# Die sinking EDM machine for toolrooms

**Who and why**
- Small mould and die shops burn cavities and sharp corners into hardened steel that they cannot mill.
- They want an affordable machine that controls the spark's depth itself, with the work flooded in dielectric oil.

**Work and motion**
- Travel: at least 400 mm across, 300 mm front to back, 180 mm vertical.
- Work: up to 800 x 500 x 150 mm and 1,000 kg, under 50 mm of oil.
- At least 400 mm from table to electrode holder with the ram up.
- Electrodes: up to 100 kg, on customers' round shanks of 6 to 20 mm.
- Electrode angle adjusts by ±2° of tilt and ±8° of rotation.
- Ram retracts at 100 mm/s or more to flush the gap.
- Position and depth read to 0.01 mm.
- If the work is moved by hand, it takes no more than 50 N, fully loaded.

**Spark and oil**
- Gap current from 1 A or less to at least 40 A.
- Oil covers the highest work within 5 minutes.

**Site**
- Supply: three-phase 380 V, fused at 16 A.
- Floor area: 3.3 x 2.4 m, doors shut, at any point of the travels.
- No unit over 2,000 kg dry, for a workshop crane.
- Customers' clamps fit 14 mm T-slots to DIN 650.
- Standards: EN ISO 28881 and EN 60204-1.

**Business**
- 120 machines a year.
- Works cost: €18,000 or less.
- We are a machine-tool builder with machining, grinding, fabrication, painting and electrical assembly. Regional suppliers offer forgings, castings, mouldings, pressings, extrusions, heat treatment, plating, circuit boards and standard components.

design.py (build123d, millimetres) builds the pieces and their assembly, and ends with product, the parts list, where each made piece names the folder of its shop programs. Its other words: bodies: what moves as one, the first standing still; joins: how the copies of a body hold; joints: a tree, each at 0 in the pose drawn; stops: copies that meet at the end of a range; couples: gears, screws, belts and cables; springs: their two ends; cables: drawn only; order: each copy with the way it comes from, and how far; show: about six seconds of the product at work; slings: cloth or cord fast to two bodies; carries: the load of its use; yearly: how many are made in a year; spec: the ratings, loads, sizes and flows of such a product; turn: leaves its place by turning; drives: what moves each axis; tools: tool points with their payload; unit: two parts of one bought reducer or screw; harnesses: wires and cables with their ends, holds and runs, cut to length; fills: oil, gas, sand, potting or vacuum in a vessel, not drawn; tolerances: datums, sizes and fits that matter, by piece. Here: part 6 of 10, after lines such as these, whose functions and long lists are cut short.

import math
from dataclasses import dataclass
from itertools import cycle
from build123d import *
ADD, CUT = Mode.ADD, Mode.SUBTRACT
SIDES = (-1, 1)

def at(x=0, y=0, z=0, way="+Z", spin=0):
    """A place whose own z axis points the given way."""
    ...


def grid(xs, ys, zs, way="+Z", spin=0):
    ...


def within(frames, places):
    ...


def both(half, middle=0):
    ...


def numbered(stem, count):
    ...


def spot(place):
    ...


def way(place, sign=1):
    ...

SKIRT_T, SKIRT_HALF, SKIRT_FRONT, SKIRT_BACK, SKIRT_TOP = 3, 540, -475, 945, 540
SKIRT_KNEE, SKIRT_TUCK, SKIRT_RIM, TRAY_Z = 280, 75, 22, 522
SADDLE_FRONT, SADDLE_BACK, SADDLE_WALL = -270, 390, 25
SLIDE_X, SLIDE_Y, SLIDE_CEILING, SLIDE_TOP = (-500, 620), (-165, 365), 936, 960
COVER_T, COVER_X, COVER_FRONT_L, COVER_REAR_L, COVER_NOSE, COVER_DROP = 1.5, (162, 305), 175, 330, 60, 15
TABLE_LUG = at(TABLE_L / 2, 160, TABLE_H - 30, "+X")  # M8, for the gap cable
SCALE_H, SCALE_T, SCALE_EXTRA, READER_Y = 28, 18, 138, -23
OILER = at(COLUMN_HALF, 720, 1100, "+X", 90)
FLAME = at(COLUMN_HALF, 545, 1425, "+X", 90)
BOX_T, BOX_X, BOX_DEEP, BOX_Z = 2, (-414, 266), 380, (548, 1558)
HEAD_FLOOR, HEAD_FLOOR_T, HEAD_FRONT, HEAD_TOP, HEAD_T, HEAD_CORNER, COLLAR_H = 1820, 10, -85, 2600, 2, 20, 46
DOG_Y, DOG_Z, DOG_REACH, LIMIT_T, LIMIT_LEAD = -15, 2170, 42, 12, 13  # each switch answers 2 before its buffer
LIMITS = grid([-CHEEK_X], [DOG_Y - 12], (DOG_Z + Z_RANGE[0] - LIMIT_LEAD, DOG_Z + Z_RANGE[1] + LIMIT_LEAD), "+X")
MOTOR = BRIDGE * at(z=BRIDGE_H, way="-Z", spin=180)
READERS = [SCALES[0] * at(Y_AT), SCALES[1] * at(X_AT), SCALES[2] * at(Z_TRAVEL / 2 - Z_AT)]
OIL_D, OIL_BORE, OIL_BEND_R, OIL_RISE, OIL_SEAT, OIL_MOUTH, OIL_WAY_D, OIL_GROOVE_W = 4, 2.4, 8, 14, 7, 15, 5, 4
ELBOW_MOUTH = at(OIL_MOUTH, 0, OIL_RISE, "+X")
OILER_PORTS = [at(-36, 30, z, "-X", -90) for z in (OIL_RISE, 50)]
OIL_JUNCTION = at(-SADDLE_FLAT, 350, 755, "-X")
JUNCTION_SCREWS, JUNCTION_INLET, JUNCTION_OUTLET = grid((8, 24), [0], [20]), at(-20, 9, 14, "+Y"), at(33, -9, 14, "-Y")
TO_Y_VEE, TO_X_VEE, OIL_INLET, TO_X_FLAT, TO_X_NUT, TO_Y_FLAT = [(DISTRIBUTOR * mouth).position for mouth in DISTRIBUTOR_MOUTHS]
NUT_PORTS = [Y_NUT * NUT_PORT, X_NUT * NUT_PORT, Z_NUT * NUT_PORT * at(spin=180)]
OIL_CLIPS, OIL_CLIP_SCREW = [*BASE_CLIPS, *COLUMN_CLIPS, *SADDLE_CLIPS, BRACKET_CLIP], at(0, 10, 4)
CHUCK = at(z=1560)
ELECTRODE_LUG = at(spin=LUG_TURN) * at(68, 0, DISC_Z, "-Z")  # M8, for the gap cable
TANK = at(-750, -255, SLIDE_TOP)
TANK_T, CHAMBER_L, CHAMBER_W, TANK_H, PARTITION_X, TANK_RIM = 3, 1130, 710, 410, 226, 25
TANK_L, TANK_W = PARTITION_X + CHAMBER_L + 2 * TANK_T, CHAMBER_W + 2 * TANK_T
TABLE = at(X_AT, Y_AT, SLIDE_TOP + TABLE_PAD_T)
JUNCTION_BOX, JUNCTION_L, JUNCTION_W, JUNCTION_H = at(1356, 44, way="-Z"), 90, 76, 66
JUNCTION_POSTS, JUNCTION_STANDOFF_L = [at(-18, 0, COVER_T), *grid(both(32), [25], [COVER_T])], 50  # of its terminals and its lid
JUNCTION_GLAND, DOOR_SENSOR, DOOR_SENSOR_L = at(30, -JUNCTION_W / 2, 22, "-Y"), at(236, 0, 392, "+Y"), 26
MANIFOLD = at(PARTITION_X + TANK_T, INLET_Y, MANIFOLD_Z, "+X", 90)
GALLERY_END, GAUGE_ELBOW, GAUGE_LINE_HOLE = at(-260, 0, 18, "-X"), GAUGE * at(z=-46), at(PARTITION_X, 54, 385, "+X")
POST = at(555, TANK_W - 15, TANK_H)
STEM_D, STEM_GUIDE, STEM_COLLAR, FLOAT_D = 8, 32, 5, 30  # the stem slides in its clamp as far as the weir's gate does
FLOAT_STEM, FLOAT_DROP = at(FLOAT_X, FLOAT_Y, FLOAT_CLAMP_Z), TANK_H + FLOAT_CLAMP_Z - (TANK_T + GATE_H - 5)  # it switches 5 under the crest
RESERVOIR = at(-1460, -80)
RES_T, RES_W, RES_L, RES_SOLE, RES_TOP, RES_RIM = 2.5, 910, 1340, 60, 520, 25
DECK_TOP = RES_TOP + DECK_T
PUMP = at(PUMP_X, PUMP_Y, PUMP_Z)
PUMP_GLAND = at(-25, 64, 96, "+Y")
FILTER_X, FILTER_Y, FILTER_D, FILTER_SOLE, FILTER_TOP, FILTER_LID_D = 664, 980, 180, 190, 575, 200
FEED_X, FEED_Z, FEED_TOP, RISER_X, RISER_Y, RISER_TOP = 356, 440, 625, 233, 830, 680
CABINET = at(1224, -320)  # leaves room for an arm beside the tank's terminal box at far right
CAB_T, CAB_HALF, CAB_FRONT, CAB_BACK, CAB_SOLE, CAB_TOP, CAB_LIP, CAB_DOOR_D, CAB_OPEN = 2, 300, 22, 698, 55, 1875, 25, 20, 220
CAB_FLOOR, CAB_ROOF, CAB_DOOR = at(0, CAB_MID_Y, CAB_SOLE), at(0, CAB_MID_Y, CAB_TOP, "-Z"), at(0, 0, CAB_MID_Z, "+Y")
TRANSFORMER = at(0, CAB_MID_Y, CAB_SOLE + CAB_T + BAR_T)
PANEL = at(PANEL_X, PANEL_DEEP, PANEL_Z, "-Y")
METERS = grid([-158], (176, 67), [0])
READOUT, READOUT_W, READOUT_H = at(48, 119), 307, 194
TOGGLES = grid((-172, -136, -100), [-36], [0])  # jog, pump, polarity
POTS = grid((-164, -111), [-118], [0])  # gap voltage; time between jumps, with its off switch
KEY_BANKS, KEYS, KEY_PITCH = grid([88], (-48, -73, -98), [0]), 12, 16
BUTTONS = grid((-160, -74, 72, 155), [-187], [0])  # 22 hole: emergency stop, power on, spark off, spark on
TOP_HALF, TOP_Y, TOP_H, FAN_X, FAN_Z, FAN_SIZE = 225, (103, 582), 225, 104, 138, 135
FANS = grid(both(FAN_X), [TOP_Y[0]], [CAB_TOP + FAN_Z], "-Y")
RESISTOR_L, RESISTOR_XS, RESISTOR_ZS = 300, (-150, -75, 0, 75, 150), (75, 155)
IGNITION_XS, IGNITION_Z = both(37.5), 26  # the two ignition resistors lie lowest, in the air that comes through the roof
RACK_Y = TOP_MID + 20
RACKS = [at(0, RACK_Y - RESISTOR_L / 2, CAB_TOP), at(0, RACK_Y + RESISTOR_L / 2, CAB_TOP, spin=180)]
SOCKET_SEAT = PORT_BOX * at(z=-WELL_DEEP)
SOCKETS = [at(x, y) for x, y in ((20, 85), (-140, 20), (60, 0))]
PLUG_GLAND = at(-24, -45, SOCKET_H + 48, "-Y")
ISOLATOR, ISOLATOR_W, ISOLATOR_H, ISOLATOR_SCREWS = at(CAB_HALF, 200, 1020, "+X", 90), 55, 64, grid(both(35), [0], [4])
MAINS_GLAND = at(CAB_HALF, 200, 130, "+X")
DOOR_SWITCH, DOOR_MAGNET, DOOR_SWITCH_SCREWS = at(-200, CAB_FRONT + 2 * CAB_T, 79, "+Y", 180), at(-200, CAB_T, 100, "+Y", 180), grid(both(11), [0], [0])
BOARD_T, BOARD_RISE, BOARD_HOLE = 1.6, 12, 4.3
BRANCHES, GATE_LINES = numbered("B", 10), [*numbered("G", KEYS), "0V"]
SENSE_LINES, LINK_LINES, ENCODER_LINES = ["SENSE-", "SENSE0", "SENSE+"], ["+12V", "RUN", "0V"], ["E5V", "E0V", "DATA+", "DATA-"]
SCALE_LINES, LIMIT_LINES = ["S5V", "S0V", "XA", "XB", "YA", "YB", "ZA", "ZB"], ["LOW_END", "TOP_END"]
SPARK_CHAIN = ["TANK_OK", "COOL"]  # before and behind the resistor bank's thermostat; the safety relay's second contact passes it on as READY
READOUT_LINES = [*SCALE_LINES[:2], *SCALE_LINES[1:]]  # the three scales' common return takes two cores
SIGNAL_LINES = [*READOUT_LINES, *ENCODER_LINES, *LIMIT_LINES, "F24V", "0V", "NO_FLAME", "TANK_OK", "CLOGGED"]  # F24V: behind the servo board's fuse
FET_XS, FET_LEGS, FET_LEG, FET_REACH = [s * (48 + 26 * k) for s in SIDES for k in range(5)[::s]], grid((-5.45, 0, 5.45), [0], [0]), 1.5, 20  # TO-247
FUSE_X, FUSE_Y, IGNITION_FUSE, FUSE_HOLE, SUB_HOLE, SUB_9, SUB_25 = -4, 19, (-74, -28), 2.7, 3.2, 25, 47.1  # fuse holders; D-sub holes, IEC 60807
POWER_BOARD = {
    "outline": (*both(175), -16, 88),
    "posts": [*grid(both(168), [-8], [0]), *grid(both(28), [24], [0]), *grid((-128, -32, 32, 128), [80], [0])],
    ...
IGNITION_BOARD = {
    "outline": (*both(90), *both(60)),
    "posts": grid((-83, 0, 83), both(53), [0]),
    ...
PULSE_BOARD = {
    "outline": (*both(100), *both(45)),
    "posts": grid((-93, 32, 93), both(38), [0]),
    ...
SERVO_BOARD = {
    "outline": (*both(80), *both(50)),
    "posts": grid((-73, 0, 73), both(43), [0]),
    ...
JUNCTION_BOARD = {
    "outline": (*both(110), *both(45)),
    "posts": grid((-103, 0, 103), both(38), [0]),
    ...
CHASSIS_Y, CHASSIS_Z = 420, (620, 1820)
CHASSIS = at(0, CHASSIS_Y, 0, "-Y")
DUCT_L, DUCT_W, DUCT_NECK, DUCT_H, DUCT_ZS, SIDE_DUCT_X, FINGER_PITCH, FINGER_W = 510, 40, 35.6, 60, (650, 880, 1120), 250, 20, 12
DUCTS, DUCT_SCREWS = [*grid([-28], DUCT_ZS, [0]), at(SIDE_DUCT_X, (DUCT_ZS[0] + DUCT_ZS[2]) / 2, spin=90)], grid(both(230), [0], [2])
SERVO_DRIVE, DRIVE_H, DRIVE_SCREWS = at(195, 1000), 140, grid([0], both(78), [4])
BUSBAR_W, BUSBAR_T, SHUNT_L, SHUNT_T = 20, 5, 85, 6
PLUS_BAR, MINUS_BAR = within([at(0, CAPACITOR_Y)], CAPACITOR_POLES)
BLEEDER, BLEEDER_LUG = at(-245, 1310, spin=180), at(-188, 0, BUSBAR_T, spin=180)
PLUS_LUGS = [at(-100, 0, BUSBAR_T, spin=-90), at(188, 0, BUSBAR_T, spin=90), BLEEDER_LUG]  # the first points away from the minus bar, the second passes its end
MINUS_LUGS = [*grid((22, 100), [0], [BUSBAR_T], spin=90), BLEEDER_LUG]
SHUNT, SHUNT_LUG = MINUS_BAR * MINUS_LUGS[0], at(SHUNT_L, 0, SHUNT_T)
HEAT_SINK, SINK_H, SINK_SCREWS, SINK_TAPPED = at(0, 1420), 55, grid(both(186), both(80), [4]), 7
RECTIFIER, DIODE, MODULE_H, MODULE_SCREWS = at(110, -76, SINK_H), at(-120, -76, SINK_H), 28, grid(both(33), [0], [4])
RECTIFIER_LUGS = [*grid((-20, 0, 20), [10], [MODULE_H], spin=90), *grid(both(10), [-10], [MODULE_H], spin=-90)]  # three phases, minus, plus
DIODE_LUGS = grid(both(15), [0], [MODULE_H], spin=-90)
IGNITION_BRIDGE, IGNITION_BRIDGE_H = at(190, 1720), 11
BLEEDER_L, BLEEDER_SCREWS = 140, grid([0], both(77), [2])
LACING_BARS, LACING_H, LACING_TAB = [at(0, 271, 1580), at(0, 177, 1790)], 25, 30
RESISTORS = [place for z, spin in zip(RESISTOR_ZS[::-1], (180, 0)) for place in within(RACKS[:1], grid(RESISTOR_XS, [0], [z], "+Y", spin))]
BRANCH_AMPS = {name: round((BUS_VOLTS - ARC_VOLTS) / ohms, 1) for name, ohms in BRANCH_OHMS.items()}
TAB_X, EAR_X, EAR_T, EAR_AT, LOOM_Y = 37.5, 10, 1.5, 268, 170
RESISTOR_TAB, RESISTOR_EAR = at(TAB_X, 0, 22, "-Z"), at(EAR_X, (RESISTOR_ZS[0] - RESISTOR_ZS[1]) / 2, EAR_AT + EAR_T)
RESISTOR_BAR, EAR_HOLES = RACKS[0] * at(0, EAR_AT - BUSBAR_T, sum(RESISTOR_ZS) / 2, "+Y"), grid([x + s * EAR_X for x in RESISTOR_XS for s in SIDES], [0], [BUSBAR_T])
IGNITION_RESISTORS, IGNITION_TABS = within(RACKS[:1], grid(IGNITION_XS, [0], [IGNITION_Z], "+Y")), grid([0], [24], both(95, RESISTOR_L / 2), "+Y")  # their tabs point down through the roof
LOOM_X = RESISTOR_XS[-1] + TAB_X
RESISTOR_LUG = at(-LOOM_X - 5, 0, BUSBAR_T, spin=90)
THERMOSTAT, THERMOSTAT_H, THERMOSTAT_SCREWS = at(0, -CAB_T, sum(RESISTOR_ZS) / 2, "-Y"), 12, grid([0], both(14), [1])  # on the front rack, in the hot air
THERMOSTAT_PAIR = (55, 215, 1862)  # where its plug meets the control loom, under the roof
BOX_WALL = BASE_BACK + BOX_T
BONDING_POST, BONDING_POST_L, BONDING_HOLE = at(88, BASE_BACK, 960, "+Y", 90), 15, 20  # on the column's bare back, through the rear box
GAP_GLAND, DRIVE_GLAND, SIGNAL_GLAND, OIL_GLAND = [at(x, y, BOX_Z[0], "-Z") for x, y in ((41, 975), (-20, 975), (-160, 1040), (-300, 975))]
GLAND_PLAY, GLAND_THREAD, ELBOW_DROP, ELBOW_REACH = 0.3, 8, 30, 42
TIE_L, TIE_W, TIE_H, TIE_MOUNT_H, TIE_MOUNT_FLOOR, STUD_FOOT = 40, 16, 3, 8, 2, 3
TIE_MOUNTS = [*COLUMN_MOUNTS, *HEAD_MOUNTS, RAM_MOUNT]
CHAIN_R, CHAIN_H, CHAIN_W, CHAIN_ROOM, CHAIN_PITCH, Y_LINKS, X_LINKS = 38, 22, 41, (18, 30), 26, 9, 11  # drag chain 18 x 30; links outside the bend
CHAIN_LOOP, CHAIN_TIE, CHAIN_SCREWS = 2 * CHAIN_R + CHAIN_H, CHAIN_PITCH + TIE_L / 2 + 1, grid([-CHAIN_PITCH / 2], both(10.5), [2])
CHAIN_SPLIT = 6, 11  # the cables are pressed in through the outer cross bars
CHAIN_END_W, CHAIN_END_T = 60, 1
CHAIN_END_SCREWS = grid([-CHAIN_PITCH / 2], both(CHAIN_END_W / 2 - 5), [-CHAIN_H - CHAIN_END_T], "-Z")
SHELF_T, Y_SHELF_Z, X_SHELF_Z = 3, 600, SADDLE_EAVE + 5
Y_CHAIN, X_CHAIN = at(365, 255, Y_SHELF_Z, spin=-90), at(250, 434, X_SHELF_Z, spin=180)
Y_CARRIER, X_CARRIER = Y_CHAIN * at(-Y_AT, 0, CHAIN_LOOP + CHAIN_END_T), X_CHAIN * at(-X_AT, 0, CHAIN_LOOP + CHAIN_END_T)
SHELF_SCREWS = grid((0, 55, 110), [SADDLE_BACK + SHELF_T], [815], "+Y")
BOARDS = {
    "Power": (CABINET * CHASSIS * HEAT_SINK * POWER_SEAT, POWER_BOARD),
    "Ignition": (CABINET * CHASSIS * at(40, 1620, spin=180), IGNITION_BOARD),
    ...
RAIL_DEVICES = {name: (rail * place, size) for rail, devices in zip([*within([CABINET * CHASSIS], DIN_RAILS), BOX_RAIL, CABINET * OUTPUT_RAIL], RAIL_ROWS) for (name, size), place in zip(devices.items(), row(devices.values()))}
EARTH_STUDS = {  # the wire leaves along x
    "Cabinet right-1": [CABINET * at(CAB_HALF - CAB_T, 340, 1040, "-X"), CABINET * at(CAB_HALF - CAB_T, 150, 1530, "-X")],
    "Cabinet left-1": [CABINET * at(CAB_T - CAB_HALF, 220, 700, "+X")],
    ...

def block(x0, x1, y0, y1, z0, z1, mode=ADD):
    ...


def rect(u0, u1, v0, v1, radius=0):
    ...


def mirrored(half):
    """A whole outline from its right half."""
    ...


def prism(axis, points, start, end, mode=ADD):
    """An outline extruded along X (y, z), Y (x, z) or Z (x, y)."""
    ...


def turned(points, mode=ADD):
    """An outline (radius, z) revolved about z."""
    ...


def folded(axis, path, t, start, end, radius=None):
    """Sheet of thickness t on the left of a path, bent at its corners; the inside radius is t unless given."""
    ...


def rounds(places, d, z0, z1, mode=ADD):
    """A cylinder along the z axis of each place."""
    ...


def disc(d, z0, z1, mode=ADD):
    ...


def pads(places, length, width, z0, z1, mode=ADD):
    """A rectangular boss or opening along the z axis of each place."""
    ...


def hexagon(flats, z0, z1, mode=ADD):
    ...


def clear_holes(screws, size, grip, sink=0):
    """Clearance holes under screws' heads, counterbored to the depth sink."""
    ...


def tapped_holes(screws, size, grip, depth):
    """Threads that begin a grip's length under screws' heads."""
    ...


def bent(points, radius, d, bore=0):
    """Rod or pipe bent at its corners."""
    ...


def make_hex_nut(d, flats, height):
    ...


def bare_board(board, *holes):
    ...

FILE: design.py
def make_power_board():
    return bare_board(POWER_BOARD, (within(grid(FET_XS, [0], [0]), FET_LEGS), FET_LEG), (grid([x + FUSE_X for x in FET_XS], [FUSE_Y], [0]), FUSE_HOLE))


def make_ignition_board():
    return bare_board(IGNITION_BOARD, ([at(*IGNITION_FUSE)], FUSE_HOLE))


def make_pulse_board():
    return bare_board(PULSE_BOARD)


def make_servo_board():
    return bare_board(SERVO_BOARD)


def make_junction_board():
    spans = (SUB_25, *[SUB_9] * 4)
    return bare_board(JUNCTION_BOARD, *[(grid(both(span / 2, x), [y], [0]), SUB_HOLE) for (x, y, _), span in zip(JUNCTION_BOARD["plugs"].values(), spans)])


# ======== What holds the wires


def make_gland(size, bore):
    radius, top = size / 2 + 2, size / 2 + 14
    with BuildPart() as gland:
        turned([(0, -GLAND_THREAD), (size / 2, -GLAND_THREAD), (size / 2, 6), (radius, 6), (radius, top, 4), (0, top)])
        hexagon(size + 4, 0, 4)
        disc(bore, -GLAND_THREAD, top, CUT)
    return gland.part


def make_gland_nut(size):
    return make_hex_nut(size, size + 5, 5)


def make_elbow_gland():
    with BuildPart() as gland:
        bent([(0, 0, 0), (0, 0, -ELBOW_DROP), (ELBOW_REACH - 12, 0, -ELBOW_DROP)], 20, 18, 13)
        hexagon(22, -4, 0)
        disc(16, 0, HEAD_FLOOR_T + 6)
        disc(13, -4, HEAD_FLOOR_T + 6, CUT)
        for d, mode in ((22, ADD), (7.4, CUT)):
            rounds([at(ELBOW_REACH, 0, -ELBOW_DROP, "+X")], d, -12, 0, mode)
    return gland.part


def make_weld_post():
    with BuildPart() as post:
        disc(8, 0, BOARD_RISE)
        disc(20, 0, 1.5)  # welding flange
        disc(4, BOARD_RISE - 9, BOARD_RISE, CUT)
    return post.part


def make_earth_stud():
    with BuildPart() as stud:
        turned([(0, 0), (10, 0), (10, 1.5), (7, 1.5), (7, STUD_FOOT), (3, STUD_FOOT), (3, STUD_FOOT + 11), (0, STUD_FOOT + 11)])
    return stud.part


def make_tie_bridge():
    with BuildPart() as bridge:
        prism("Y", mirrored([(3, TIE_H - 1), (3, 0), (TIE_L / 2, 0), (TIE_L / 2, 1), (4, 1), (4, TIE_H)]), *both(TIE_W / 2))
    return bridge.part


def make_tie_mount():
    with BuildPart() as mount:
        block(-6, 6, -6, 6, 0, TIE_MOUNT_H)
        block(-2.5, 2.5, -6, 6, TIE_MOUNT_H - 3.5, TIE_MOUNT_H - 1.5, CUT)
        clear_holes([at(z=TIE_MOUNT_FLOOR)], 4, TIE_MOUNT_FLOOR, TIE_MOUNT_H)
    return mount.part


def make_lacing_bar():
    with BuildPart() as bar:  # its tabs are spot-welded to the cabinet's sides
        folded("Z", mirrored([(CAB_HALF - CAB_T, -LACING_TAB), (CAB_HALF - CAB_T, 0)]), CAB_T, *both(LACING_H / 2))
        pads(grid([x for s in SIDES for x in both(6, s * LOOM_X)], [0], [0], "-Y"), 4, 10, 0, CAB_T, CUT)  # slots for the ties
    return bar.part


def make_tank_terminals():
    with BuildPart() as terminals:
        prism("Z", rect(*both(12), *both(18), 2), 0, 14)
        clear_holes([at(z=BOARD_T)], 4, BOARD_T, 14)
    return terminals.part


def make_duct(place):
    half, neck, fingers = DUCT_W / 2, DUCT_NECK / 2, range(-240, 241, FINGER_PITCH)
    with BuildPart() as duct:  # a finger is broken out where a branch leaves
        prism("X", mirrored([(half, 0), (half, DUCT_H - 11), (neck, DUCT_H - 8), (neck, DUCT_H - 4), (half - 1, DUCT_H - 4), (half - 1, DUCT_H - 1.5), (neck - 1.2, DUCT_H - 1.5), (neck - 1.2, DUCT_H - 9), (half - 1.5, DUCT_H - 12), (half - 1.5, 2)]), *both(DUCT_L / 2))
        broken = [at(x, y) for y in both(half) for branch in crossings(CABINET * CHASSIS * place, y) for x in fingers if abs(x - branch) < FINGER_W / 2 + 10]
        pads(broken, FINGER_PITCH + 2, 8, 6, DUCT_H, CUT)
        pads(grid([x + FINGER_PITCH / 2 for x in fingers[:-1]], [0], [0]), FINGER_PITCH - FINGER_W, DUCT_W + 2, 6, DUCT_H, CUT)
        clear_holes(DUCT_SCREWS, 5, 2)
    return duct.part


def make_duct_lid():
    half, neck = DUCT_W / 2, DUCT_NECK / 2
    with BuildPart() as lid:
        prism("X", mirrored([(half - 1, DUCT_H - 1.5), (half - 1, DUCT_H - 4), (neck, DUCT_H - 4), (neck, DUCT_H - 5.5), (half - 1, DUCT_H - 8), (half, DUCT_H - 8), (half, DUCT_H)]), *both(DUCT_L / 2 - 2))
    return lid.part


def make_drag_chain(links, offset):
    """Its fixed end lies on z = 0 at x = 0, and its moving end stands offset from the middle of the travel."""
    bend, mid = (links * CHAIN_PITCH - offset) / 2, CHAIN_LOOP / 2
    runs = [at(x, 0, mid + s * CHAIN_R) for s, end in zip(SIDES, (0, -offset)) for x in range(end, int(bend) - 18, CHAIN_PITCH)]
    bows = [at(bend, 0, mid) * Rot(0, -36 * k - 18, 0) * at(-CHAIN_PITCH / 2, 0, -CHAIN_R) for k in range(5)]
    with BuildPart() as chain:
        for (height, width), radius, mode in (((CHAIN_H, CHAIN_W), CHAIN_R, ADD), (CHAIN_ROOM, CHAIN_R, CUT), (CHAIN_SPLIT, CHAIN_R + CHAIN_H / 2, CUT)):
            outer, inner = [[(-CHAIN_PITCH, mid - r), (bend + r, mid - r, r - 0.01), (bend + r, mid + r, r - 0.01), (-offset - CHAIN_PITCH, mid + r)] for r in both(-height / 2, radius)]
            prism("Y", outer + inner[::-1], *both(width / 2), mode)
        pads(within(runs + bows, [at(CHAIN_PITCH / 2)]), CHAIN_PITCH / 2, CHAIN_ROOM[1], *both(CHAIN_H), CUT)  # between the cross bars
        rounds(within(runs, grid([0], both(CHAIN_W / 2), [0], "+Y")), 8, -0.8, 0.8, CUT)  # the links' pins
        clear_holes(CHAIN_SCREWS, 4, 2, CHAIN_H)
    return chain.part


def make_chain_end():
    """The moving end's bracket: its cheeks take the last link, and the cables are tied to its tongue."""
    with BuildPart() as bracket:
        prism("Z", rect(-CHAIN_PITCH, 0, *both(CHAIN_END_W / 2), 3), -CHAIN_H - CHAIN_END_T, 0)
        block(-CHAIN_PITCH, 0, *both(CHAIN_W / 2 + 0.3), -CHAIN_H - CHAIN_END_T, -CHAIN_END_T, CUT)
        block(-CHAIN_TIE - 8, 0, *both(5), -TIE_H, 0)
        block(*both(3, -CHAIN_TIE), *both(5), -1.5, 0, CUT)
        clear_holes(CHAIN_END_SCREWS, 4, CHAIN_H + CHAIN_END_T)
    return bracket.part


def make_y_chain_shelf():
    left, right = both(26, Y_CHAIN.position.X)
    with BuildPart() as shelf:
        folded("Y", [(right, TRAY_Z + SKIRT_T), (right, Y_SHELF_Z), (left, Y_SHELF_Z)], SHELF_T, 40, 900)
        tapped_holes(within([Y_CHAIN], CHAIN_SCREWS), 4, 2, SHELF_T)
    return shelf.part


def make_x_chain_shelf():
    (x, _, foot), front = Y_CARRIER.position, SADDLE_BACK + 2 * SHELF_T
    with BuildPart() as shelf:  # its leg carries the moving end of the Y chain
        folded("Y", [(x - 32, foot), (x + 42, foot), (x + 42, X_SHELF_Z), (-20, X_SHELF_Z)], SHELF_T, front, front + 60)
        folded("X", [(front + 4, X_SHELF_Z), (SADDLE_BACK, X_SHELF_Z), (SADDLE_BACK, 800)], SHELF_T, -20, 130)
        clear_holes(SHELF_SCREWS, 6, SHELF_T)
        tapped_holes(within([X_CHAIN], CHAIN_SCREWS), 4, 2, SHELF_T)
        tapped_holes(within([Y_CARRIER], CHAIN_END_SCREWS), 4, CHAIN_H + CHAIN_END_T, SHELF_T)
    return shelf.part


def make_chain_block():
    height = SLIDE_TOP - X_CARRIER.position.Z
    with BuildPart() as carrier:  # under the tank, for the moving end of the X chain
        block(-30, 0, *both(CHAIN_END_W / 2), 0, height)
        tapped_holes(CHAIN_END_SCREWS, 4, CHAIN_H + CHAIN_END_T, height)
    return carrier.part


# ======== Wiring: where the wires end


def end(on, by, place, nets, **more):
    """The wires leave along the place's z axis; the pins, one for each net, stand along its x axis."""
    return {"on": on, "by": by, "at": spot(place), "out": way(place), "row": way(place * at(way="+X")), **more}, place.position, nets


def inline(by, place, nets, mate):
    """One half of a pair of plugs that hangs in the wires."""
    return {"by": by, "at": spot(place), "out": way(place), "row": way(at(way="+Y")), "mates": mate}, place.position, nets


def lug(on, size, face, net):
    """A ring lug on a face; its wire leaves along the face's x axis."""
    return {"on": on, "by": f"ring M{size}", "at": spot(face), "out": way(face * at(way="+X")), "row": way(face)}, (face * at(z=4)).position, [net]


def header(board, ref, **more):
    seat, sizes = BOARDS[board]
    x, y, nets = sizes["plugs"][ref]
    return {"board": f"{board} board-1", "ref": ref, "keyed": f"labelled {ref}", **more}, (seat * at(x, y, BOARD_RISE)).position, nets


def board_lug(ref):
    x, y, (net,) = POWER_BOARD["plugs"][ref]
    ring, position, nets = lug("Power board-1", 5, BOARDS["Power"][0] * at(x, y, BOARD_RISE + BOARD_T + 6, spin=-90), net)
    return {"board": ring.pop("on"), "ref": ref, **ring}, position, nets

def terminals(device, side, depth, nets, first=0):
    """A rail device's poles from the first one on, at its top (+Y) or bottom (-Y)."""
    place, (width, height, _, poles) = RAIL_DEVICES[device]
    pitch = width / poles
    return end(device, "ferrule", place * at(pitch * (first + len(nets) / 2) - width / 2, 0, depth, side) * at(z=height / 2), nets, pitch=round(pitch, 2))


def earth(stud):
    return lug(f"Earth stud-{stud}", 6, sum(EARTH_STUDS.values(), [])[stud - 1] * at(z=STUD_FOOT), "PE")


def drive_plug(side, depth, kind, nets):
    return end("Servo drive-1", f"pluggable {kind} {len(nets)}", CABINET * CHASSIS * SERVO_DRIVE * at(0, 0, depth, side) * at(z=DRIVE_H / 2), nets, fitted_in_place=True)


def on_panel(on, by, place, depth, nets, **more):
    return end(on, by, CABINET * PANEL * place * at(z=-depth, way="-Z"), nets, **more)


def connector(name, k, nets, **rating):
    """The terminals of a socket in the port box, and the gland of its plug."""
    place = CABINET * SOCKET_SEAT * SOCKETS[k - 1]
    return {
        f"{name} socket": end(f"Cable socket-{k}", "ferrule", place * at(z=-14, way="-Z"), nets, pitch=round(54 / len(nets), 1)),
        f"{name} plug": end(f"Cable socket-{k}", f"heavy-duty {len(nets)}", place * PLUG_GLAND, nets, drawn=f"Cable plug-{k}", keyed="each has its own inserts", **rating),
    }


POWER, SIGNAL = 20, 45  # how far power wires and signal wires lie off the chassis
MAINS_LINES, LINES, GAP_LINES = ["R", "S", "T", "PE"], numbered("L", 3), ["PE", "WORK", "ELECTRODE"]
MOTOR_LINES, PUMP_LINES, FAN_LINES = ["U", "V", "W", "PE", "BRAKE+", "BRAKE-"], [*numbered("PUMP", 3), "PE"], ["230L", "230N"]
SWITCHGEAR = {  # name of the ends: the device, what comes in at its top, and what goes out at its bottom
    "supply breaker": ("Control breaker-1", LINES[:2], numbered("SUPPLY", 2)),
    "fan breaker": ("Control breaker-2", numbered("230V", 2), FAN_LINES),
    "ignition breaker": ("Control breaker-3", numbered("200V", 2), numbered("STRIKE", 2)),
    "pump breaker": ("Pump breaker-1", LINES, numbered("MOTOR", 3)),
    "main breaker": ("Main breaker-1", LINES, numbered("MAIN", 3)),
    "gap breaker": ("Gap breaker-1", numbered("66V", 3), numbered("AC", 3)),
    "main contactor": ("Contactor-1", numbered("MAIN", 3), numbered("LIVE", 3)),
    "pump contactor": ("Contactor-2", numbered("MOTOR", 3), PUMP_LINES[:3]),
}
TAB_NAMES = ("front", "rear")
KEY_NAMES, KEY_PLUGS = ["On time keys-1", "Off time keys-1", "Current keys-1"], ("J2", "J3", "J4")
ENDS = {
    # Mains and switchgear
    "mains": ({"by": "open", "at": spot(CABINET * at(380, 700, 5)), "out": [0, -1, 0]}, (CABINET * at(380, 700, 5)).position, MAINS_LINES),
    **{f"isolator {name}": end("Isolator body-1", "ferrule", CABINET * ISOLATOR * at(z=-32, way=side) * at(z=ISOLATOR_H / 2), nets, pitch=13) for name, side, nets in (("in", "-Y", MAINS_LINES), ("out", "+Y", [*LINES, "PE"]))},
    **{f"{name} in": terminals(device, "+Y", POWER, nets) for name, (device, nets, _) in SWITCHGEAR.items()},
    **{f"{name} out": terminals(device, "-Y", POWER, nets) for name, (device, _, nets) in SWITCHGEAR.items()},
    "limiter in": terminals("Inrush limiter-1", "-Y", POWER, numbered("LIVE", 3)),
    "limiter out": terminals("Inrush limiter-1", "-Y", POWER, numbered("PRIMARY", 3), 3),
    **{
        name: end("Transformer-1", "ferrule", CABINET * TRANSFORMER * at(x, 0, 420), nets, pitch=pitch)
        for name, x, pitch, nets in (("small windings", -50, 8, [*numbered("230V", 2), *numbered("200V", 2), "PE"]), ("primary", 25, 10, numbered("PRIMARY", 3)), ("gap winding", 100, 14, numbered("66V", 3)))
    },
    **{f"{name} earth": earth(k) for k, name in enumerate(("cabinet", "frame", "socket", "door", "box", "tank"), 1)},
    "column earth": lug("Bonding post-1", 6, BONDING_POST * at(z=BONDING_POST_L), "PE"),
    "earth block": terminals("Earth block-1", "-Y", POWER, ["PE"] * 7),
    **{f"{name} link": terminals(block, "+Y", POWER, ["PE"], 7) for name, block in (("zero", "Supply block-2"), ("earth", "Earth block-1"))},  # 0 V is earthed
    "supply in": terminals("Control supply-1", "-Y", POWER, [*numbered("SUPPLY", 2), "PE"]),
    "drive in": drive_plug("+Y", POWER, 5.08, [*FAN_LINES, "PE"]),
    "drive out": drive_plug("-Y", POWER, 5.08, MOTOR_LINES),
    **{f"fan {k}": end(f"Fan frame-{k}", "lead", CABINET * fan * at(0, -50, -27, side) * at(z=FAN_SIZE / 2), [*FAN_LINES, "PE"], pitch=3) for k, (fan, side) in enumerate(zip(FANS, ("+X", "-X")), 1)},
    # The gap's current
    **{f"rectifier {net}": lug("Rectifier-1", 5, CABINET * CHASSIS * HEAT_SINK * RECTIFIER * face, net) for face, net in zip(RECTIFIER_LUGS, [*numbered("AC", 3), "DC-", "GAP+"])},
    **{f"diode {net}": lug("Blocking diode-1", 5, CABINET * CHASSIS * HEAT_SINK * DIODE * face, net) for face, net in zip(DIODE_LUGS, ("BAR", "RETURN"))},
    **{f"plus bar {name}": lug("Plus bar-1", 5, CABINET * CHASSIS * PLUS_BAR * face, "GAP+") for face, name in zip(PLUS_LUGS, ("out", "in", "bleed"))},
    **{f"minus bar {name}": lug("Minus bar-1", 5, CABINET * CHASSIS * MINUS_BAR * face, "DC-") for face, name in zip(MINUS_LUGS[1:], ("in", "bleed"))},
    "bleeder": end("Bleeder resistor-1", "lead", CABINET * CHASSIS * BLEEDER * at(0, BLEEDER_L / 2, 12, "+Y"), ["GAP+", "DC-"], pitch=12),
    "shunt": lug("Shunt-1", 5, CABINET * CHASSIS * SHUNT * SHUNT_LUG, "GAP-"),
    "resistor bar": lug("Resistor bar-1", 5, CABINET * RESISTOR_BAR * RESISTOR_LUG, "BAR"),
    **{net: end(name, "spade 6.3", CABINET * place * RESISTOR_TAB, [net]) for name, place, net in zip(BRANCH_AMPS, RESISTORS, BRANCHES)},
    **{
        f"bridge {name}": end("Ignition bridge-1", "spade 6.3", CABINET * CHASSIS * IGNITION_BRIDGE * at(x, 0, IGNITION_BRIDGE_H, spin=90), nets, pitch=18)
        for name, x, nets in (("in", 9, numbered("STRIKE", 2)), ("out", -9, ["RAW+", "IGN-"]))
    },
    **{
        f"{name} tab {k}": end(f"Ignition resistor-{k}", "spade 6.3", CABINET * place * tab, [net])
        for k, place in enumerate(IGNITION_RESISTORS, 1) for name, tab, net in zip(TAB_NAMES, IGNITION_TABS, (f"IGN{k}", "RETURN"))
    },
    "gap contactors in": terminals("Gap contactors-1", "+Y", SIGNAL, ["RETURN", "GAP+"], 4),
    "gap contactors out": terminals("Gap contactors-1", "-Y", SIGNAL, ["ELECTRODE", "WORK"], 4),
    "touch contact": terminals("Gap contactors-1", "-Y", 2 * SIGNAL, ["ELECTRODE"], 3),
    "electrode": lug("Electrode plate-1", 8, CHUCK * ELECTRODE_LUG, "ELECTRODE"),
    "table": lug("Table-1", 8, TABLE * TABLE_LUG, "WORK"),
    # Boards
    **{f"{board.lower()} {ref}": header(board, ref) for board, (_, sizes) in BOARDS.items() for ref in sizes["plugs"]},
    **{f"junction {ref}": header("Junction", ref, fitted_in_place=True) for ref in JUNCTION_BOARD["plugs"]},  # plugged up once the cables are through their glands
    **{f"power {ref}": board_lug(ref) for ref in numbered("J", 3)},
    # Control
    "supply out": terminals("Control supply-1", "+Y", SIGNAL, ["+24V", "0V"]),
    "plus block": terminals("Supply block-1", "+Y", SIGNAL, ["+24V"] * 7),
    "zero block": terminals("Supply block-2", "+Y", SIGNAL, ["0V"] * 7),
    "relay inputs": terminals("Safety relay-1", "+Y", SIGNAL, ["GUARD", "DOOR_SHUT", "STOP1", "STOP_FEED", "STOP2", "RESET"]),
    "relay outputs": terminals("Safety relay-1", "-Y", SIGNAL, ["NO_FLAME", "0V", "+24V", "COIL", "COOL", "READY"]),  # A1, A2; contacts 13-14 and 23-24
    "main coil": terminals("Contactor-1", "+Y", SIGNAL, ["COIL", "0V", "+24V", "RELEASED"]),
    "pump coil": terminals("Contactor-2", "+Y", SIGNAL, ["PUMP_ON", "0V"]),
    "gap coils": terminals("Gap contactors-1", "-Y", POWER, ["NORMAL", "REVERSE", "0V", "TOUCH"]),
    "thermostat": end("Bank thermostat-1", "lead", CABINET * RACKS[0] * THERMOSTAT * at(z=THERMOSTAT_H), SPARK_CHAIN, pitch=5),
    "thermostat plug": inline("JST SM 2", CABINET * at(*THERMOSTAT_PAIR, "-X"), SPARK_CHAIN, "Control loom.thermostat socket"),
    "thermostat socket": inline("JST SM 2", CABINET * at(*THERMOSTAT_PAIR, "+X"), SPARK_CHAIN, "Thermostat leads.thermostat plug"),
    "drive signals": drive_plug("+Y", SIGNAL, 3.81, ["FEED", "MID", *LIMIT_LINES, "+24V", "0V", "COIL"]),
    "drive encoder": drive_plug("-Y", SIGNAL, 3.81, ENCODER_LINES),
    "shunt sense": end("Shunt-1", "screw", CABINET * CHASSIS * SHUNT * at(SHUNT_L / 2, 0, SHUNT_T), ["AMPS-", "AMPS+"], pitch=52),
    "door switch": end("Door switch-1", "lead", CABINET * DOOR_SWITCH * at(0, 32, 7, "+Y"), ["GUARD", "DOOR_SHUT"]),
    # Control panel
    "voltmeter": on_panel("Voltmeter-1", "screw", METERS[0], 35, ["METER", "0V"], pitch=20),
    "ammeter": on_panel("Ammeter-1", "screw", METERS[1], 35, ["AMPS-", "AMPS+"], pitch=20),
    "readout scales": on_panel("Readout-1", "D-sub 9", READOUT * at(0, 14), 0, READOUT_LINES),
    "readout supply": on_panel("Readout-1", "pluggable 3.81 4", READOUT * at(0, -18), 0, ["+24V", "0V", "NOT_OFF", "NOT_DEEP"]),
    **{
        name: on_panel(copy, "ferrule", place, 50, nets, pitch=4)
        for place, (name, copy, nets) in zip(BUTTONS, (
            ("emergency stop", "Emergency stop-1", ["DOOR_SHUT", "STOP1", "STOP_FEED", "STOP2"]), ("power on", "Start button-1", ["RELEASED", "RESET"]),
            ("spark off", "Stop button-1", ["READY", "NOT_OFF"]), ("spark on", "Start button-2", ["NOT_DEEP", "SPARK"]),
        ))
    },
    **{
        f"{name} switch": on_panel(f"Toggle switch-{k}", "solder", TOGGLES[k - 1], 18, nets, pitch=4.7)
        for k, (name, nets) in enumerate((("jog", ["+12V", "JOG", "0V"]), ("pump", ["COIL", "PUMP_ON"]), ("polarity", ["NORMAL", "GAP_ON", "REVERSE"])), 1)
    },
    "gap knob": on_panel("Gap potentiometer-1", "solder", POTS[0], 16, ["GAP_TOP", "GAP_SET", "GAP_FOOT"], pitch=7),
    "jump knob": on_panel("Jump potentiometer-1", "solder", POTS[1], 16, ["WORK_TIME", "JUMP_TIME", "+12V", "JUMP_ON"], pitch=5),
    **{f"keys {ref}": on_panel(copy, f"JST XH {KEYS + 1}", bank * at(x, spin=180), 28, PULSE_BOARD["plugs"][ref][2], keyed=f"labelled {ref}") for copy, bank, ref, x in zip(KEY_NAMES, KEY_BANKS, KEY_PLUGS, (-40, 25, 90))},
    # From the cabinet to the rear box
    **connector("gap", 1, GAP_LINES, amps=70, mm2=16),
    **connector("drive", 2, MOTOR_LINES + PUMP_LINES),
    **connector("signal", 3, SIGNAL_LINES),
    "gap terminals": terminals("Gap terminals-1", "-Y", 30, ["PE", "WORK", "WORK", "ELECTRODE"], 2),
    "drive terminals": terminals("Drive terminals-1", "-Y", 30, MOTOR_LINES + PUMP_LINES),
    # The machine
    "earth terminal": terminals("Gap terminals-1", "+Y", 30, ["PE"]),
    "column terminal": terminals("Gap terminals-1", "+Y", 30, ["PE"], 1),
    "table terminals": terminals("Gap terminals-1", "+Y", 30, ["PE", "WORK", "WORK"], 2),
    "electrode terminal": terminals("Gap terminals-1", "+Y", 30, ["ELECTRODE"], 5),
    "motor terminals": terminals("Drive terminals-1", "+Y", 30, MOTOR_LINES),
    "pump terminals": terminals("Drive terminals-1", "+Y", 30, PUMP_LINES, 6),
    "motor": end("Z motor case-1", "M17 6", MOTOR * at(0, 39, -95, "+Y"), MOTOR_LINES),
    "encoder": end("Z motor case-1", "M12 4", MOTOR * at(0, 39, -123, "+Y"), ENCODER_LINES),
    **{line.lower().replace("_", " "): end(f"Limit switch-{k}", "lead", place * at(-20, 0, LIMIT_T / 2, "-X"), ["F24V", "0V", line]) for k, (place, line) in enumerate(zip(LIMITS, LIMIT_LINES), 1)},
    **{f"{axis.lower()} reader": end(f"{axis} reader-1", "lead", reader * at(0, READER_Y, 9, side) * at(z=28), [*SCALE_LINES[:2], f"{axis}A", f"{axis}B"]) for axis, reader, side in zip("YXZ", READERS, ("+X", "-X", "+X"))},
    "flame sensor": end("Flame sensor-1", "lead", FLAME * at(15, 40, 11, "+Y"), ["F24V", "0V", "NO_FLAME"]),
    "tank terminals": end("Tank terminals-1", "ferrule", TANK * JUNCTION_BOX * JUNCTION_POSTS[0] * at(12, 0, BOARD_RISE + 8.5, "+X", 90), [net for net in ("F24V", "0V", "SHUT", "TANK_OK") for _ in SIDES], pitch=4),
    "door sensor": end("Tank door sensor-1", "lead", TANK * DOOR_SENSOR * at(z=DOOR_SENSOR_L), ["F24V", "0V", "SHUT"]),
    "float switch": end("Float switch-1", "lead", TANK * POST * FLOAT_STEM * at(z=STEM_GUIDE / 2 + STEM_COLLAR), ["SHUT", "TANK_OK"]),
    "pump": end("Pump case-1", "lead", RESERVOIR * PUMP * PUMP_GLAND, PUMP_LINES),
    "pressure switch": end("Pressure switch-1", "lead", RESERVOIR * at(FEED_X + 100, FILTER_Y + 22, FEED_TOP + 50, "+Y"), ["F24V", "CLOGGED"]),
    # Nylon tubes for the way oil and the gauge
    **{
        name: end(copy, "fitting", mouth, [])
        for name, copy, mouth in (
            ("oiler", "Oil elbow-9", OILER * OILER_PORTS[1] * ELBOW_MOUTH), ("x nut", "Oil elbow-6", NUT_PORTS[1] * ELBOW_MOUTH),
            ("junction in", "Oil junction-1", OIL_JUNCTION * JUNCTION_INLET), ("junction out", "Oil junction-1", OIL_JUNCTION * JUNCTION_OUTLET),
            ("distributor in", "Oil distributor-1", at(*OIL_INLET, "-X") * at(z=8)), ("distributor out", "Oil distributor-1", at(*TO_X_NUT, "+X") * at(z=8)),
            ("manifold", "Gauge line fitting-1", TANK * MANIFOLD * GALLERY_END * at(z=16)), ("gauge", "Gauge elbow-1", TANK * GAUGE_ELBOW * at(22, 0, -8, "+X")),
        )
    },
}


# ======== Wiring: the ways of the harnesses
# A way starts at an end and goes from stop to stop; its last stop is an end, or else it joins the nearest earlier way in a breakout.


@dataclass
class Stop:
    at: Vector
    end: str = ""
    hold: dict = None  # what holds the bundle here; nothing, at a breakout
    lay: dict = None  # the slack length that leads here; without one the bundle follows its stops
    face: Plane = None  # where a tie's bridge is welded on


def to(**coordinates):
    """A corner; the coordinates that aren't given stay as they were."""
    return lambda last, datum: Stop(Vector([datum + coordinates[axis] if axis in coordinates else old for axis, old, datum in zip("xyz", last, datum)]))


def tie(wall, d, **coordinates):
    """A bundle of diameter d, tied to a bridge on a wall."""
    def stop(last, datum):
        face, near = Plane(wall[1]), to(**coordinates)(last, datum).at
        return Stop(near.project_to_plane(face) + face.z_dir * (TIE_H + d / 2 + 0.3), hold={"tie": wall[0]}, face=face)
    return stop


def mounted(k, d):
    return Stop((TIE_MOUNTS[k - 1] * at(z=TIE_MOUNT_H + d / 2 + 0.3)).position, hold={"tie": f"Tie mount-{k}"})


def on_bar(k, x, side, d):
    """A bundle of diameter d, tied before (-1) or behind (1) the k-th lacing bar."""
    return Stop((CABINET * LACING_BARS[k - 1] * at(x, (side * (CAB_T + d + 0.6) - CAB_T) / 2)).position, hold={"tie": f"Lacing bar-{k}"})


def gripped(by, place):
    return Stop(place.position, hold={"by": by, "along": way(place)})


def slack(length, step, **more):
    def stop(last, datum):
        reached = step(last, datum) if callable(step) else step
        reached.lay = {"length": length, **more}
        return reached
    return stop


def in_chain(shelf, bracket, links, d):
    """From a tie just before a drag chain to the tongue of its moving end."""
    fixed, moving = [tie(wall, d)((wall[1] * at(-CHAIN_TIE)).position, Vector()) for wall in (shelf, bracket)]
    fixed.hold["along"] = moving.hold["along"] = way(shelf[1] * at(way="+X"))
    return fixed, slack(round(links * CHAIN_PITCH + 2 * CHAIN_TIE + math.pi * CHAIN_R), Stop(moving.at, hold=moving.hold), chain=True)


def clipped(k):
    return gripped(f"Oil pipe clip-{k}", OIL_CLIPS[k - 1] * at(z=OIL_RISE, way="+X"))


def taps(corner, *ends):
    return [[name, corner] for name in ends]


def breakout(point, earlier):
    """The stop on the earlier ways that lies nearest a point; a new one is put in, unless a corner is close by."""
    def foot(a, b):
        return a + (b - a) * min(1, max(0, (point - a).dot(b - a) / (b - a).dot(b - a)))
    near, stops, k = min(((foot(stops[k - 1].at, stops[k].at), stops, k) for stops in earlier for k in range(1, len(stops))), key=lambda leg: (leg[0] - point).length)
    stop = next((stop for stop in stops[k - 1 : k + 1] if (stop.at - near).length < 8), None)
    if not stop:
        stops.insert(k, stop := Stop(near))
    stop.hold = stop.hold or {}
    return stop


def laid(datum, *ways):
    done = []
    for steps in ways:
        stops = []
        for step in steps:
            stops.append(Stop(ENDS[step][1], step) if isinstance(step, str) else step(stops[-1].at, datum.position) if callable(step) else step)
        if not stops[-1].end:
            last, fork = stops[-1], breakout(stops[-1].at, done)
            stops[-1:] = [last, fork] if last.hold or (last.at - fork.at).length > 9 else [Stop(fork.at, hold=fork.hold, lay=last.lay)]
        done.append(stops)
    return done


ON_CHASSIS, ON_ROOF = ("Chassis-1", CABINET * CHASSIS), ("Cabinet roof-1", CABINET * CAB_ROOF * at(z=CAB_T))
LEFT_WALL, RIGHT_WALL = ("Cabinet left-1", CABINET * at(CAB_T - CAB_HALF, way="+X")), ("Cabinet right-1", CABINET * at(CAB_HALF - CAB_T, way="-X"))
ON_DOOR, ON_PANEL = ("Cabinet door-1", CABINET * CAB_DOOR * at(z=CAB_T)), ("Control panel-1", CABINET * PANEL * at(z=-CAB_T, way="-Z"))
BOX_FRONT, BOX_SIDE = ("Rear box-1", at(0, BOX_WALL, way="+Y")), ("Rear box-1", at(BOX_X[1] - BOX_T, way="-X"))
Y_SHELF, X_SHELF, ON_COVER = ("Y chain shelf-1", Y_CHAIN), ("X chain shelf-1", X_CHAIN), ("Rear way cover right-1", at(COVER_X[1], way="+X"))
Y_HANGER, X_HANGER = ("Chain end-1", Y_CARRIER * Rot(180, 0, 0)), ("Chain end-2", X_CARRIER * Rot(180, 0, 0))
UNDER_TANK, TANK_BACK, ON_PARTITION = ("Tank shell-1", TANK * at(way="-Z")), ("Tank shell-1", TANK * at(0, TANK_W - TANK_T, way="-Y")), ("Tank partition-1", TANK * MANIFOLD)
TANK_OUTSIDE, TANK_INSIDE = ("Tank right wall-1", TANK * at(TANK_L, way="+X")), ("Tank right wall-1", TANK * at(TANK_L - TANK_T, way="-X"))
ON_DECK, BEHIND_RESERVOIR = ("Deck-1", at(z=DECK_TOP)), ("Reservoir end-2", RESERVOIR * at(0, RES_L, way="+Y"))
POWER_Y, SIGNAL_Y = CHASSIS_Y - POWER, CHASSIS_Y - SIGNAL
LOWER_DUCT, MIDDLE_DUCT, UPPER_DUCT, SIDE_DUCT, DUCT_END = *[to(z=z) for z in DUCT_ZS], to(x=SIDE_DUCT_X), to(z=DUCT_ZS[2] + 50)
UNDER_TABS = to(z=CAB_TOP - 40)
SPARE_LOOP = ((-8, -38, 160), (-35, -30, 175), (-65, -15, 120), (-35, 18, 75), (15, 22, 72), (50, 25, 105), (5, 28, 140), (-45, 20, 100), (-55, -25, 35), (-50, -20, -15))
WAYS = {
    "Mains cable": laid(CABINET, [
        "mains", to(y=200), to(z=130), gripped("Small gland-1", CABINET * MAINS_GLAND * at(z=15)), to(x=245), to(z=210), to(x=290, z=290),
        *[tie(RIGHT_WALL, 9.6, z=z) for z in (340, 590, 840)], to(z=870), to(x=268, z=920), "isolator in",
    ]),
    "Power loom": laid(
        CABINET,
        [
            "drive socket", to(x=-190), to(z=560), to(y=POWER_Y, z=600), LOWER_DUCT, SIDE_DUCT, DUCT_END, tie(ON_CHASSIS, 14.5, z=1230), tie(ON_CHASSIS, 14.5, z=1340), tie(ON_CHASSIS, 7, z=1500), tie(ON_CHASSIS, 7, z=1670),
            to(z=1867), tie(ON_ROOF, 5, y=370), tie(ON_ROOF, 5, y=180), to(y=130), tie(ON_ROOF, 5, x=70), to(x=30, z=1850), to(x=0), to(z=CAB_TOP + FAN_Z - 50), "fan 1",
        ],
        ["fan 2", to(x=0)], ["supply in", MIDDLE_DUCT, SIDE_DUCT], ["supply breaker in", UPPER_DUCT, SIDE_DUCT],
        ["isolator out", UPPER_DUCT, to(x=290, y=250), tie(RIGHT_WALL, 9, y=290), to(y=POWER_Y), SIDE_DUCT], ["cabinet earth", UPPER_DUCT],
        *taps(UPPER_DUCT, *[f"{name} in" for name in list(SWITCHGEAR)[1:6]], "drive in"),
        *taps(MIDDLE_DUCT, *[f"{name} out" for name in list(SWITCHGEAR)[:6]], "main contactor in", "pump contactor in", "drive out"),
        *taps(LOWER_DUCT, "main contactor out", "limiter in", "limiter out", "pump contactor out", "earth block"),
        *[[winding, to(z=550), to(y=POWER_Y, z=600), LOWER_DUCT] for winding in ("small windings", "primary", "gap winding")],
        ["rectifier AC1", to(z=1425, y=320), to(x=215), to(x=SIDE_DUCT_X, y=410)], *[[f"rectifier AC{k}", to(z=1425, y=320), to(x=175)] for k in (2, 3)],
        ["bridge in", to(y=350), SIDE_DUCT],
    ),
    "Plus lead": laid(CABINET, ["rectifier GAP+", to(z=1285), to(y=262), to(x=188), "plus bar in"]),
    "Minus lead": laid(CABINET, ["rectifier DC-", to(z=1280), to(y=262), "minus bar in"]),
    "Bleeder leads": laid(CABINET, ["bleeder", to(z=1194), to(y=262), "minus bar bleed"], ["plus bar bleed", to(x=-245), to(y=320, z=1194)]),
    "Earth link lead": laid(CABINET, ["zero link", to(z=825), to(x=-100), "earth link"]),
    "Board lead": laid(CABINET, ["plus bar out", to(z=1135), to(x=0), to(y=410, z=1175), tie(ON_CHASSIS, 7.3, z=1255), to(z=1300), to(x=-4, y=349), "power J1"]),  # it rises behind the bars, between two capacitors
    "Return lead": laid(CABINET, ["shunt", to(z=1354), to(y=341), "power J3"]),
    "Output loom": laid(
        CABINET,
        ["gap socket", to(x=-195), to(z=660), to(x=-241, y=217, z=740), "gap contactors out"], ["socket earth", to(z=620), to(x=-195, y=277)], ["touch contact", to(z=790), to(x=-241, y=217, z=740)],
    ),
    "Gap loom": laid(
        CABINET,
        [
            "gap contactors in", to(z=1000), to(x=-288, y=305, z=1110), tie(LEFT_WALL, 13.5, z=1170), *[tie(LEFT_WALL, 10, z=z) for z in (1410, 1640, 1750)],
            to(z=1835), to(x=-LOOM_X), to(y=485), to(z=1890), to(x=RESISTOR_LUG.position.X, z=1940), "resistor bar",
        ],
        ["power J2", to(z=1356), to(y=305), to(x=-288)], *[[f"diode {net}", to(z=z), to(x=-230), to(x=-288, y=305)] for net, z in (("BAR", 1296), ("RETURN", 1266))],
        ["ignition J2", to(y=355), to(z=1795), to(x=20, y=414), tie(ON_CHASSIS, 4.5, x=-20), tie(ON_CHASSIS, 4.5, x=-150), to(x=-LOOM_X)],
    ),
    **{
        f"{name} resistor loom": laid(
            CABINET,
            [f"power {ref}", to(y=264), to(z=1580), on_bar(1, side * 150, -1, 8.5), to(x=side * LOOM_X), to(z=1630), to(y=LOOM_Y, z=1740), on_bar(2, side * LOOM_X, -1, 8.5), to(y=LOOM_Y, z=CAB_TOP + z), to(x=side * (TAB_X - RESISTOR_XS[-1])), nets[-1]],
            *taps(to(y=LOOM_Y), *nets[:-1]),
        )
        for name, ref, side, z, nets in (("Upper", "J4", -1, RESISTOR_ZS[1], BRANCHES[:5]), ("Lower", "J5", 1, RESISTOR_ZS[0], BRANCHES[:4:-1]))
    },
    "Ignition supply lead": laid(CABINET, ["bridge out", to(y=345), to(x=100, z=1672), "ignition J1"]),
    "Ignition resistor leads": laid(
        CABINET,
        ["ignition J3", to(y=355), to(z=1695), to(x=0, y=413, z=1722), tie(ON_CHASSIS, 6, z=1750), to(z=1772), to(y=385, z=1800), UNDER_TABS, to(y=RACK_Y - 70), to(x=IGNITION_XS[0], y=RACK_Y - 95), "front tab 1"],
        ["front tab 2", UNDER_TABS, to(x=0, y=RACK_Y - 70)], ["rear tab 1", UNDER_TABS, to(x=0, y=RACK_Y + 70), to(y=385)], ["rear tab 2", UNDER_TABS, to(x=0, y=RACK_Y + 70)],
    ),
    "Ignition gate lead": laid(CABINET, ["power J7", to(y=322), to(x=45), to(z=1568), to(x=-15), "ignition J4"]),
    "Thermostat leads": laid(CABINET, ["thermostat", to(y=184), to(z=CAB_TOP + 50), to(y=LOOM_Y, z=CAB_TOP + 25), to(z=1850), to(x=10, y=215), to(x=25, z=1862), "thermostat plug"]),
    "Control loom": laid(
        CABINET,
        [
            "signal socket", to(x=-170), to(z=590), to(y=SIGNAL_Y), LOWER_DUCT, SIDE_DUCT, slack(0, MIDDLE_DUCT, **{"in": "Lower duct-1"}), DUCT_END, to(x=288, y=330, z=1230), tie(RIGHT_WALL, 13, z=1310), tie(RIGHT_WALL, 13, z=1540),
            to(z=1620), tie(RIGHT_WALL, 16.5, y=210), to(y=70), tie(RIGHT_WALL, 17, z=1520), slack(525, tie(ON_DOOR, 17, x=245, z=1040)),
            to(z=940), tie(ON_DOOR, 14.5, x=140), to(x=11), tie(ON_DOOR, 13, z=1120), to(z=1160), to(y=38, z=1205), to(z=1245), to(x=-28, z=1290),
            tie(ON_PANEL, 12, z=1330), tie(ON_PANEL, 10, z=1490), to(z=1644), to(x=-70, y=95), to(x=-144), "voltmeter",
        ],
        ["plus block", MIDDLE_DUCT, SIDE_DUCT], ["supply out", UPPER_DUCT, SIDE_DUCT], ["drive signals", UPPER_DUCT], ["relay outputs", LOWER_DUCT],
        *taps(MIDDLE_DUCT, "zero block", "relay inputs", "main coil", "pump coil", "drive encoder"),
        ["door switch", to(z=150), to(x=-292, y=130), tie(LEFT_WALL, 4.2, z=220), tie(LEFT_WALL, 4.2, z=470), to(z=530), to(x=-240), to(x=-170, y=237)],
        ["gap coils", to(z=780), to(x=-292, y=195), tie(LEFT_WALL, 3.8, y=260), to(y=330), to(x=-262, y=SIGNAL_Y), MIDDLE_DUCT],
        ["thermostat socket", tie(ON_ROOF, 3.4, x=110), to(x=160), to(x=230, z=1820), to(x=293), tie(RIGHT_WALL, 3.4, z=1740), to(z=1690), to(y=140, z=1620)],
        ["shunt sense", to(y=215), to(x=60), to(y=414), tie(ON_CHASSIS, 5, x=150), to(x=205), to(y=330), to(x=288)],
        ["power J6", to(y=278), to(z=1580), on_bar(1, 110, 1, 9.5), on_bar(1, 210, 1, 9.5), to(x=235, y=280), to(x=270, z=1615), to(x=287, y=245, z=1620), to(y=210)], ["ignition J5", to(y=278), to(x=70, z=1580)],
        ["frame earth", to(z=1620)], ["door earth", to(z=940)], ["pulse J5", to(y=85), to(z=975), to(x=245, y=14), to(z=1040)],
        ["servo J3", to(y=90), to(z=985), to(x=0), to(x=11, y=12)], *[[f"servo {ref}", to(y=90), to(z=985)] for ref in ("J2", "J1", "J4")], ["pulse J1", to(y=55), to(z=985), to(x=11, y=12)],
        ["servo J7", to(y=60), to(z=1205), to(x=-15), to(x=11, y=38)], *[[f"servo {ref}", to(y=60), to(z=1205)] for ref in ("J6", "J5")],
        ["emergency stop", to(y=110), to(z=1245), to(y=34), tie(ON_PANEL, 4, x=-105), to(x=11)], ["spark on", to(y=110), to(z=1245), to(y=34), tie(ON_PANEL, 3, x=127), to(x=11)],
        *[[button, to(y=110), to(z=1245), to(y=34)] for button in ("power on", "spark off")],
        *[[name, to(y=y), to(x=-60), to(x=-28, y=36)] for name, y in (("gap knob", 75), ("jog switch", 75), ("ammeter", 100))], *taps(to(y=75), "jump knob", "pump switch", "polarity switch"),
        *[[name, to(y=y), to(x=0), to(x=-28, y=36)] for name, y in (("readout scales", 135), ("readout supply", 75))],
    ),
    **{f"{copy[:-7]} ribbon": laid(CABINET, [f"keys {ref}", to(y=85), to(z=1141), f"pulse {ref}"]) for copy, ref in zip(KEY_NAMES, KEY_PLUGS)},

    # The three cables lie on the floor, round the back of the machine
    **{
        f"{name} cable": laid(at(), [f"{name.lower()} plug", to(z=200), to(x=x, z=d / 2 + 0.5), to(y=y), to(x=gland.position.X), to(y=gland.position.Y, z=400), gripped(copy, gland * at(z=15)), *rest])
        for name, d, x, y, copy, gland, rest in (
            ("Gap", 17.7, 855, 1110, "Large gland-1", GAP_GLAND, [to(z=600), to(y=954, z=670), "gap terminals"]),
            ("Drive", 10.8, 880, 1140, "Small gland-2", DRIVE_GLAND, [to(z=600), to(y=954, z=670), "drive terminals"]),
            ("Signal", 10.2, 830, 1060, "Small gland-3", SIGNAL_GLAND, [to(z=990), "junction J1"]),
        )
    },
    "Box earth lead": laid(at(), ["earth terminal", to(z=830), to(x=140, y=919), "box earth"]),
    "Column earth lead": laid(at(), ["column terminal", to(z=850), to(x=88, y=929, z=900), "column earth"]),
    "Flame sensor lead": laid(at(), [
        "flame sensor", to(z=1500), mounted(3, 4.3), to(y=760), to(x=150, y=840), to(y=950), to(z=1455), to(y=918, z=1410),
        *[tie(BOX_FRONT, 4.3, z=z) for z in (1380, 1140)], to(z=1090), to(x=100, y=975), to(x=-30), to(z=1050), "junction J8",
    ]),
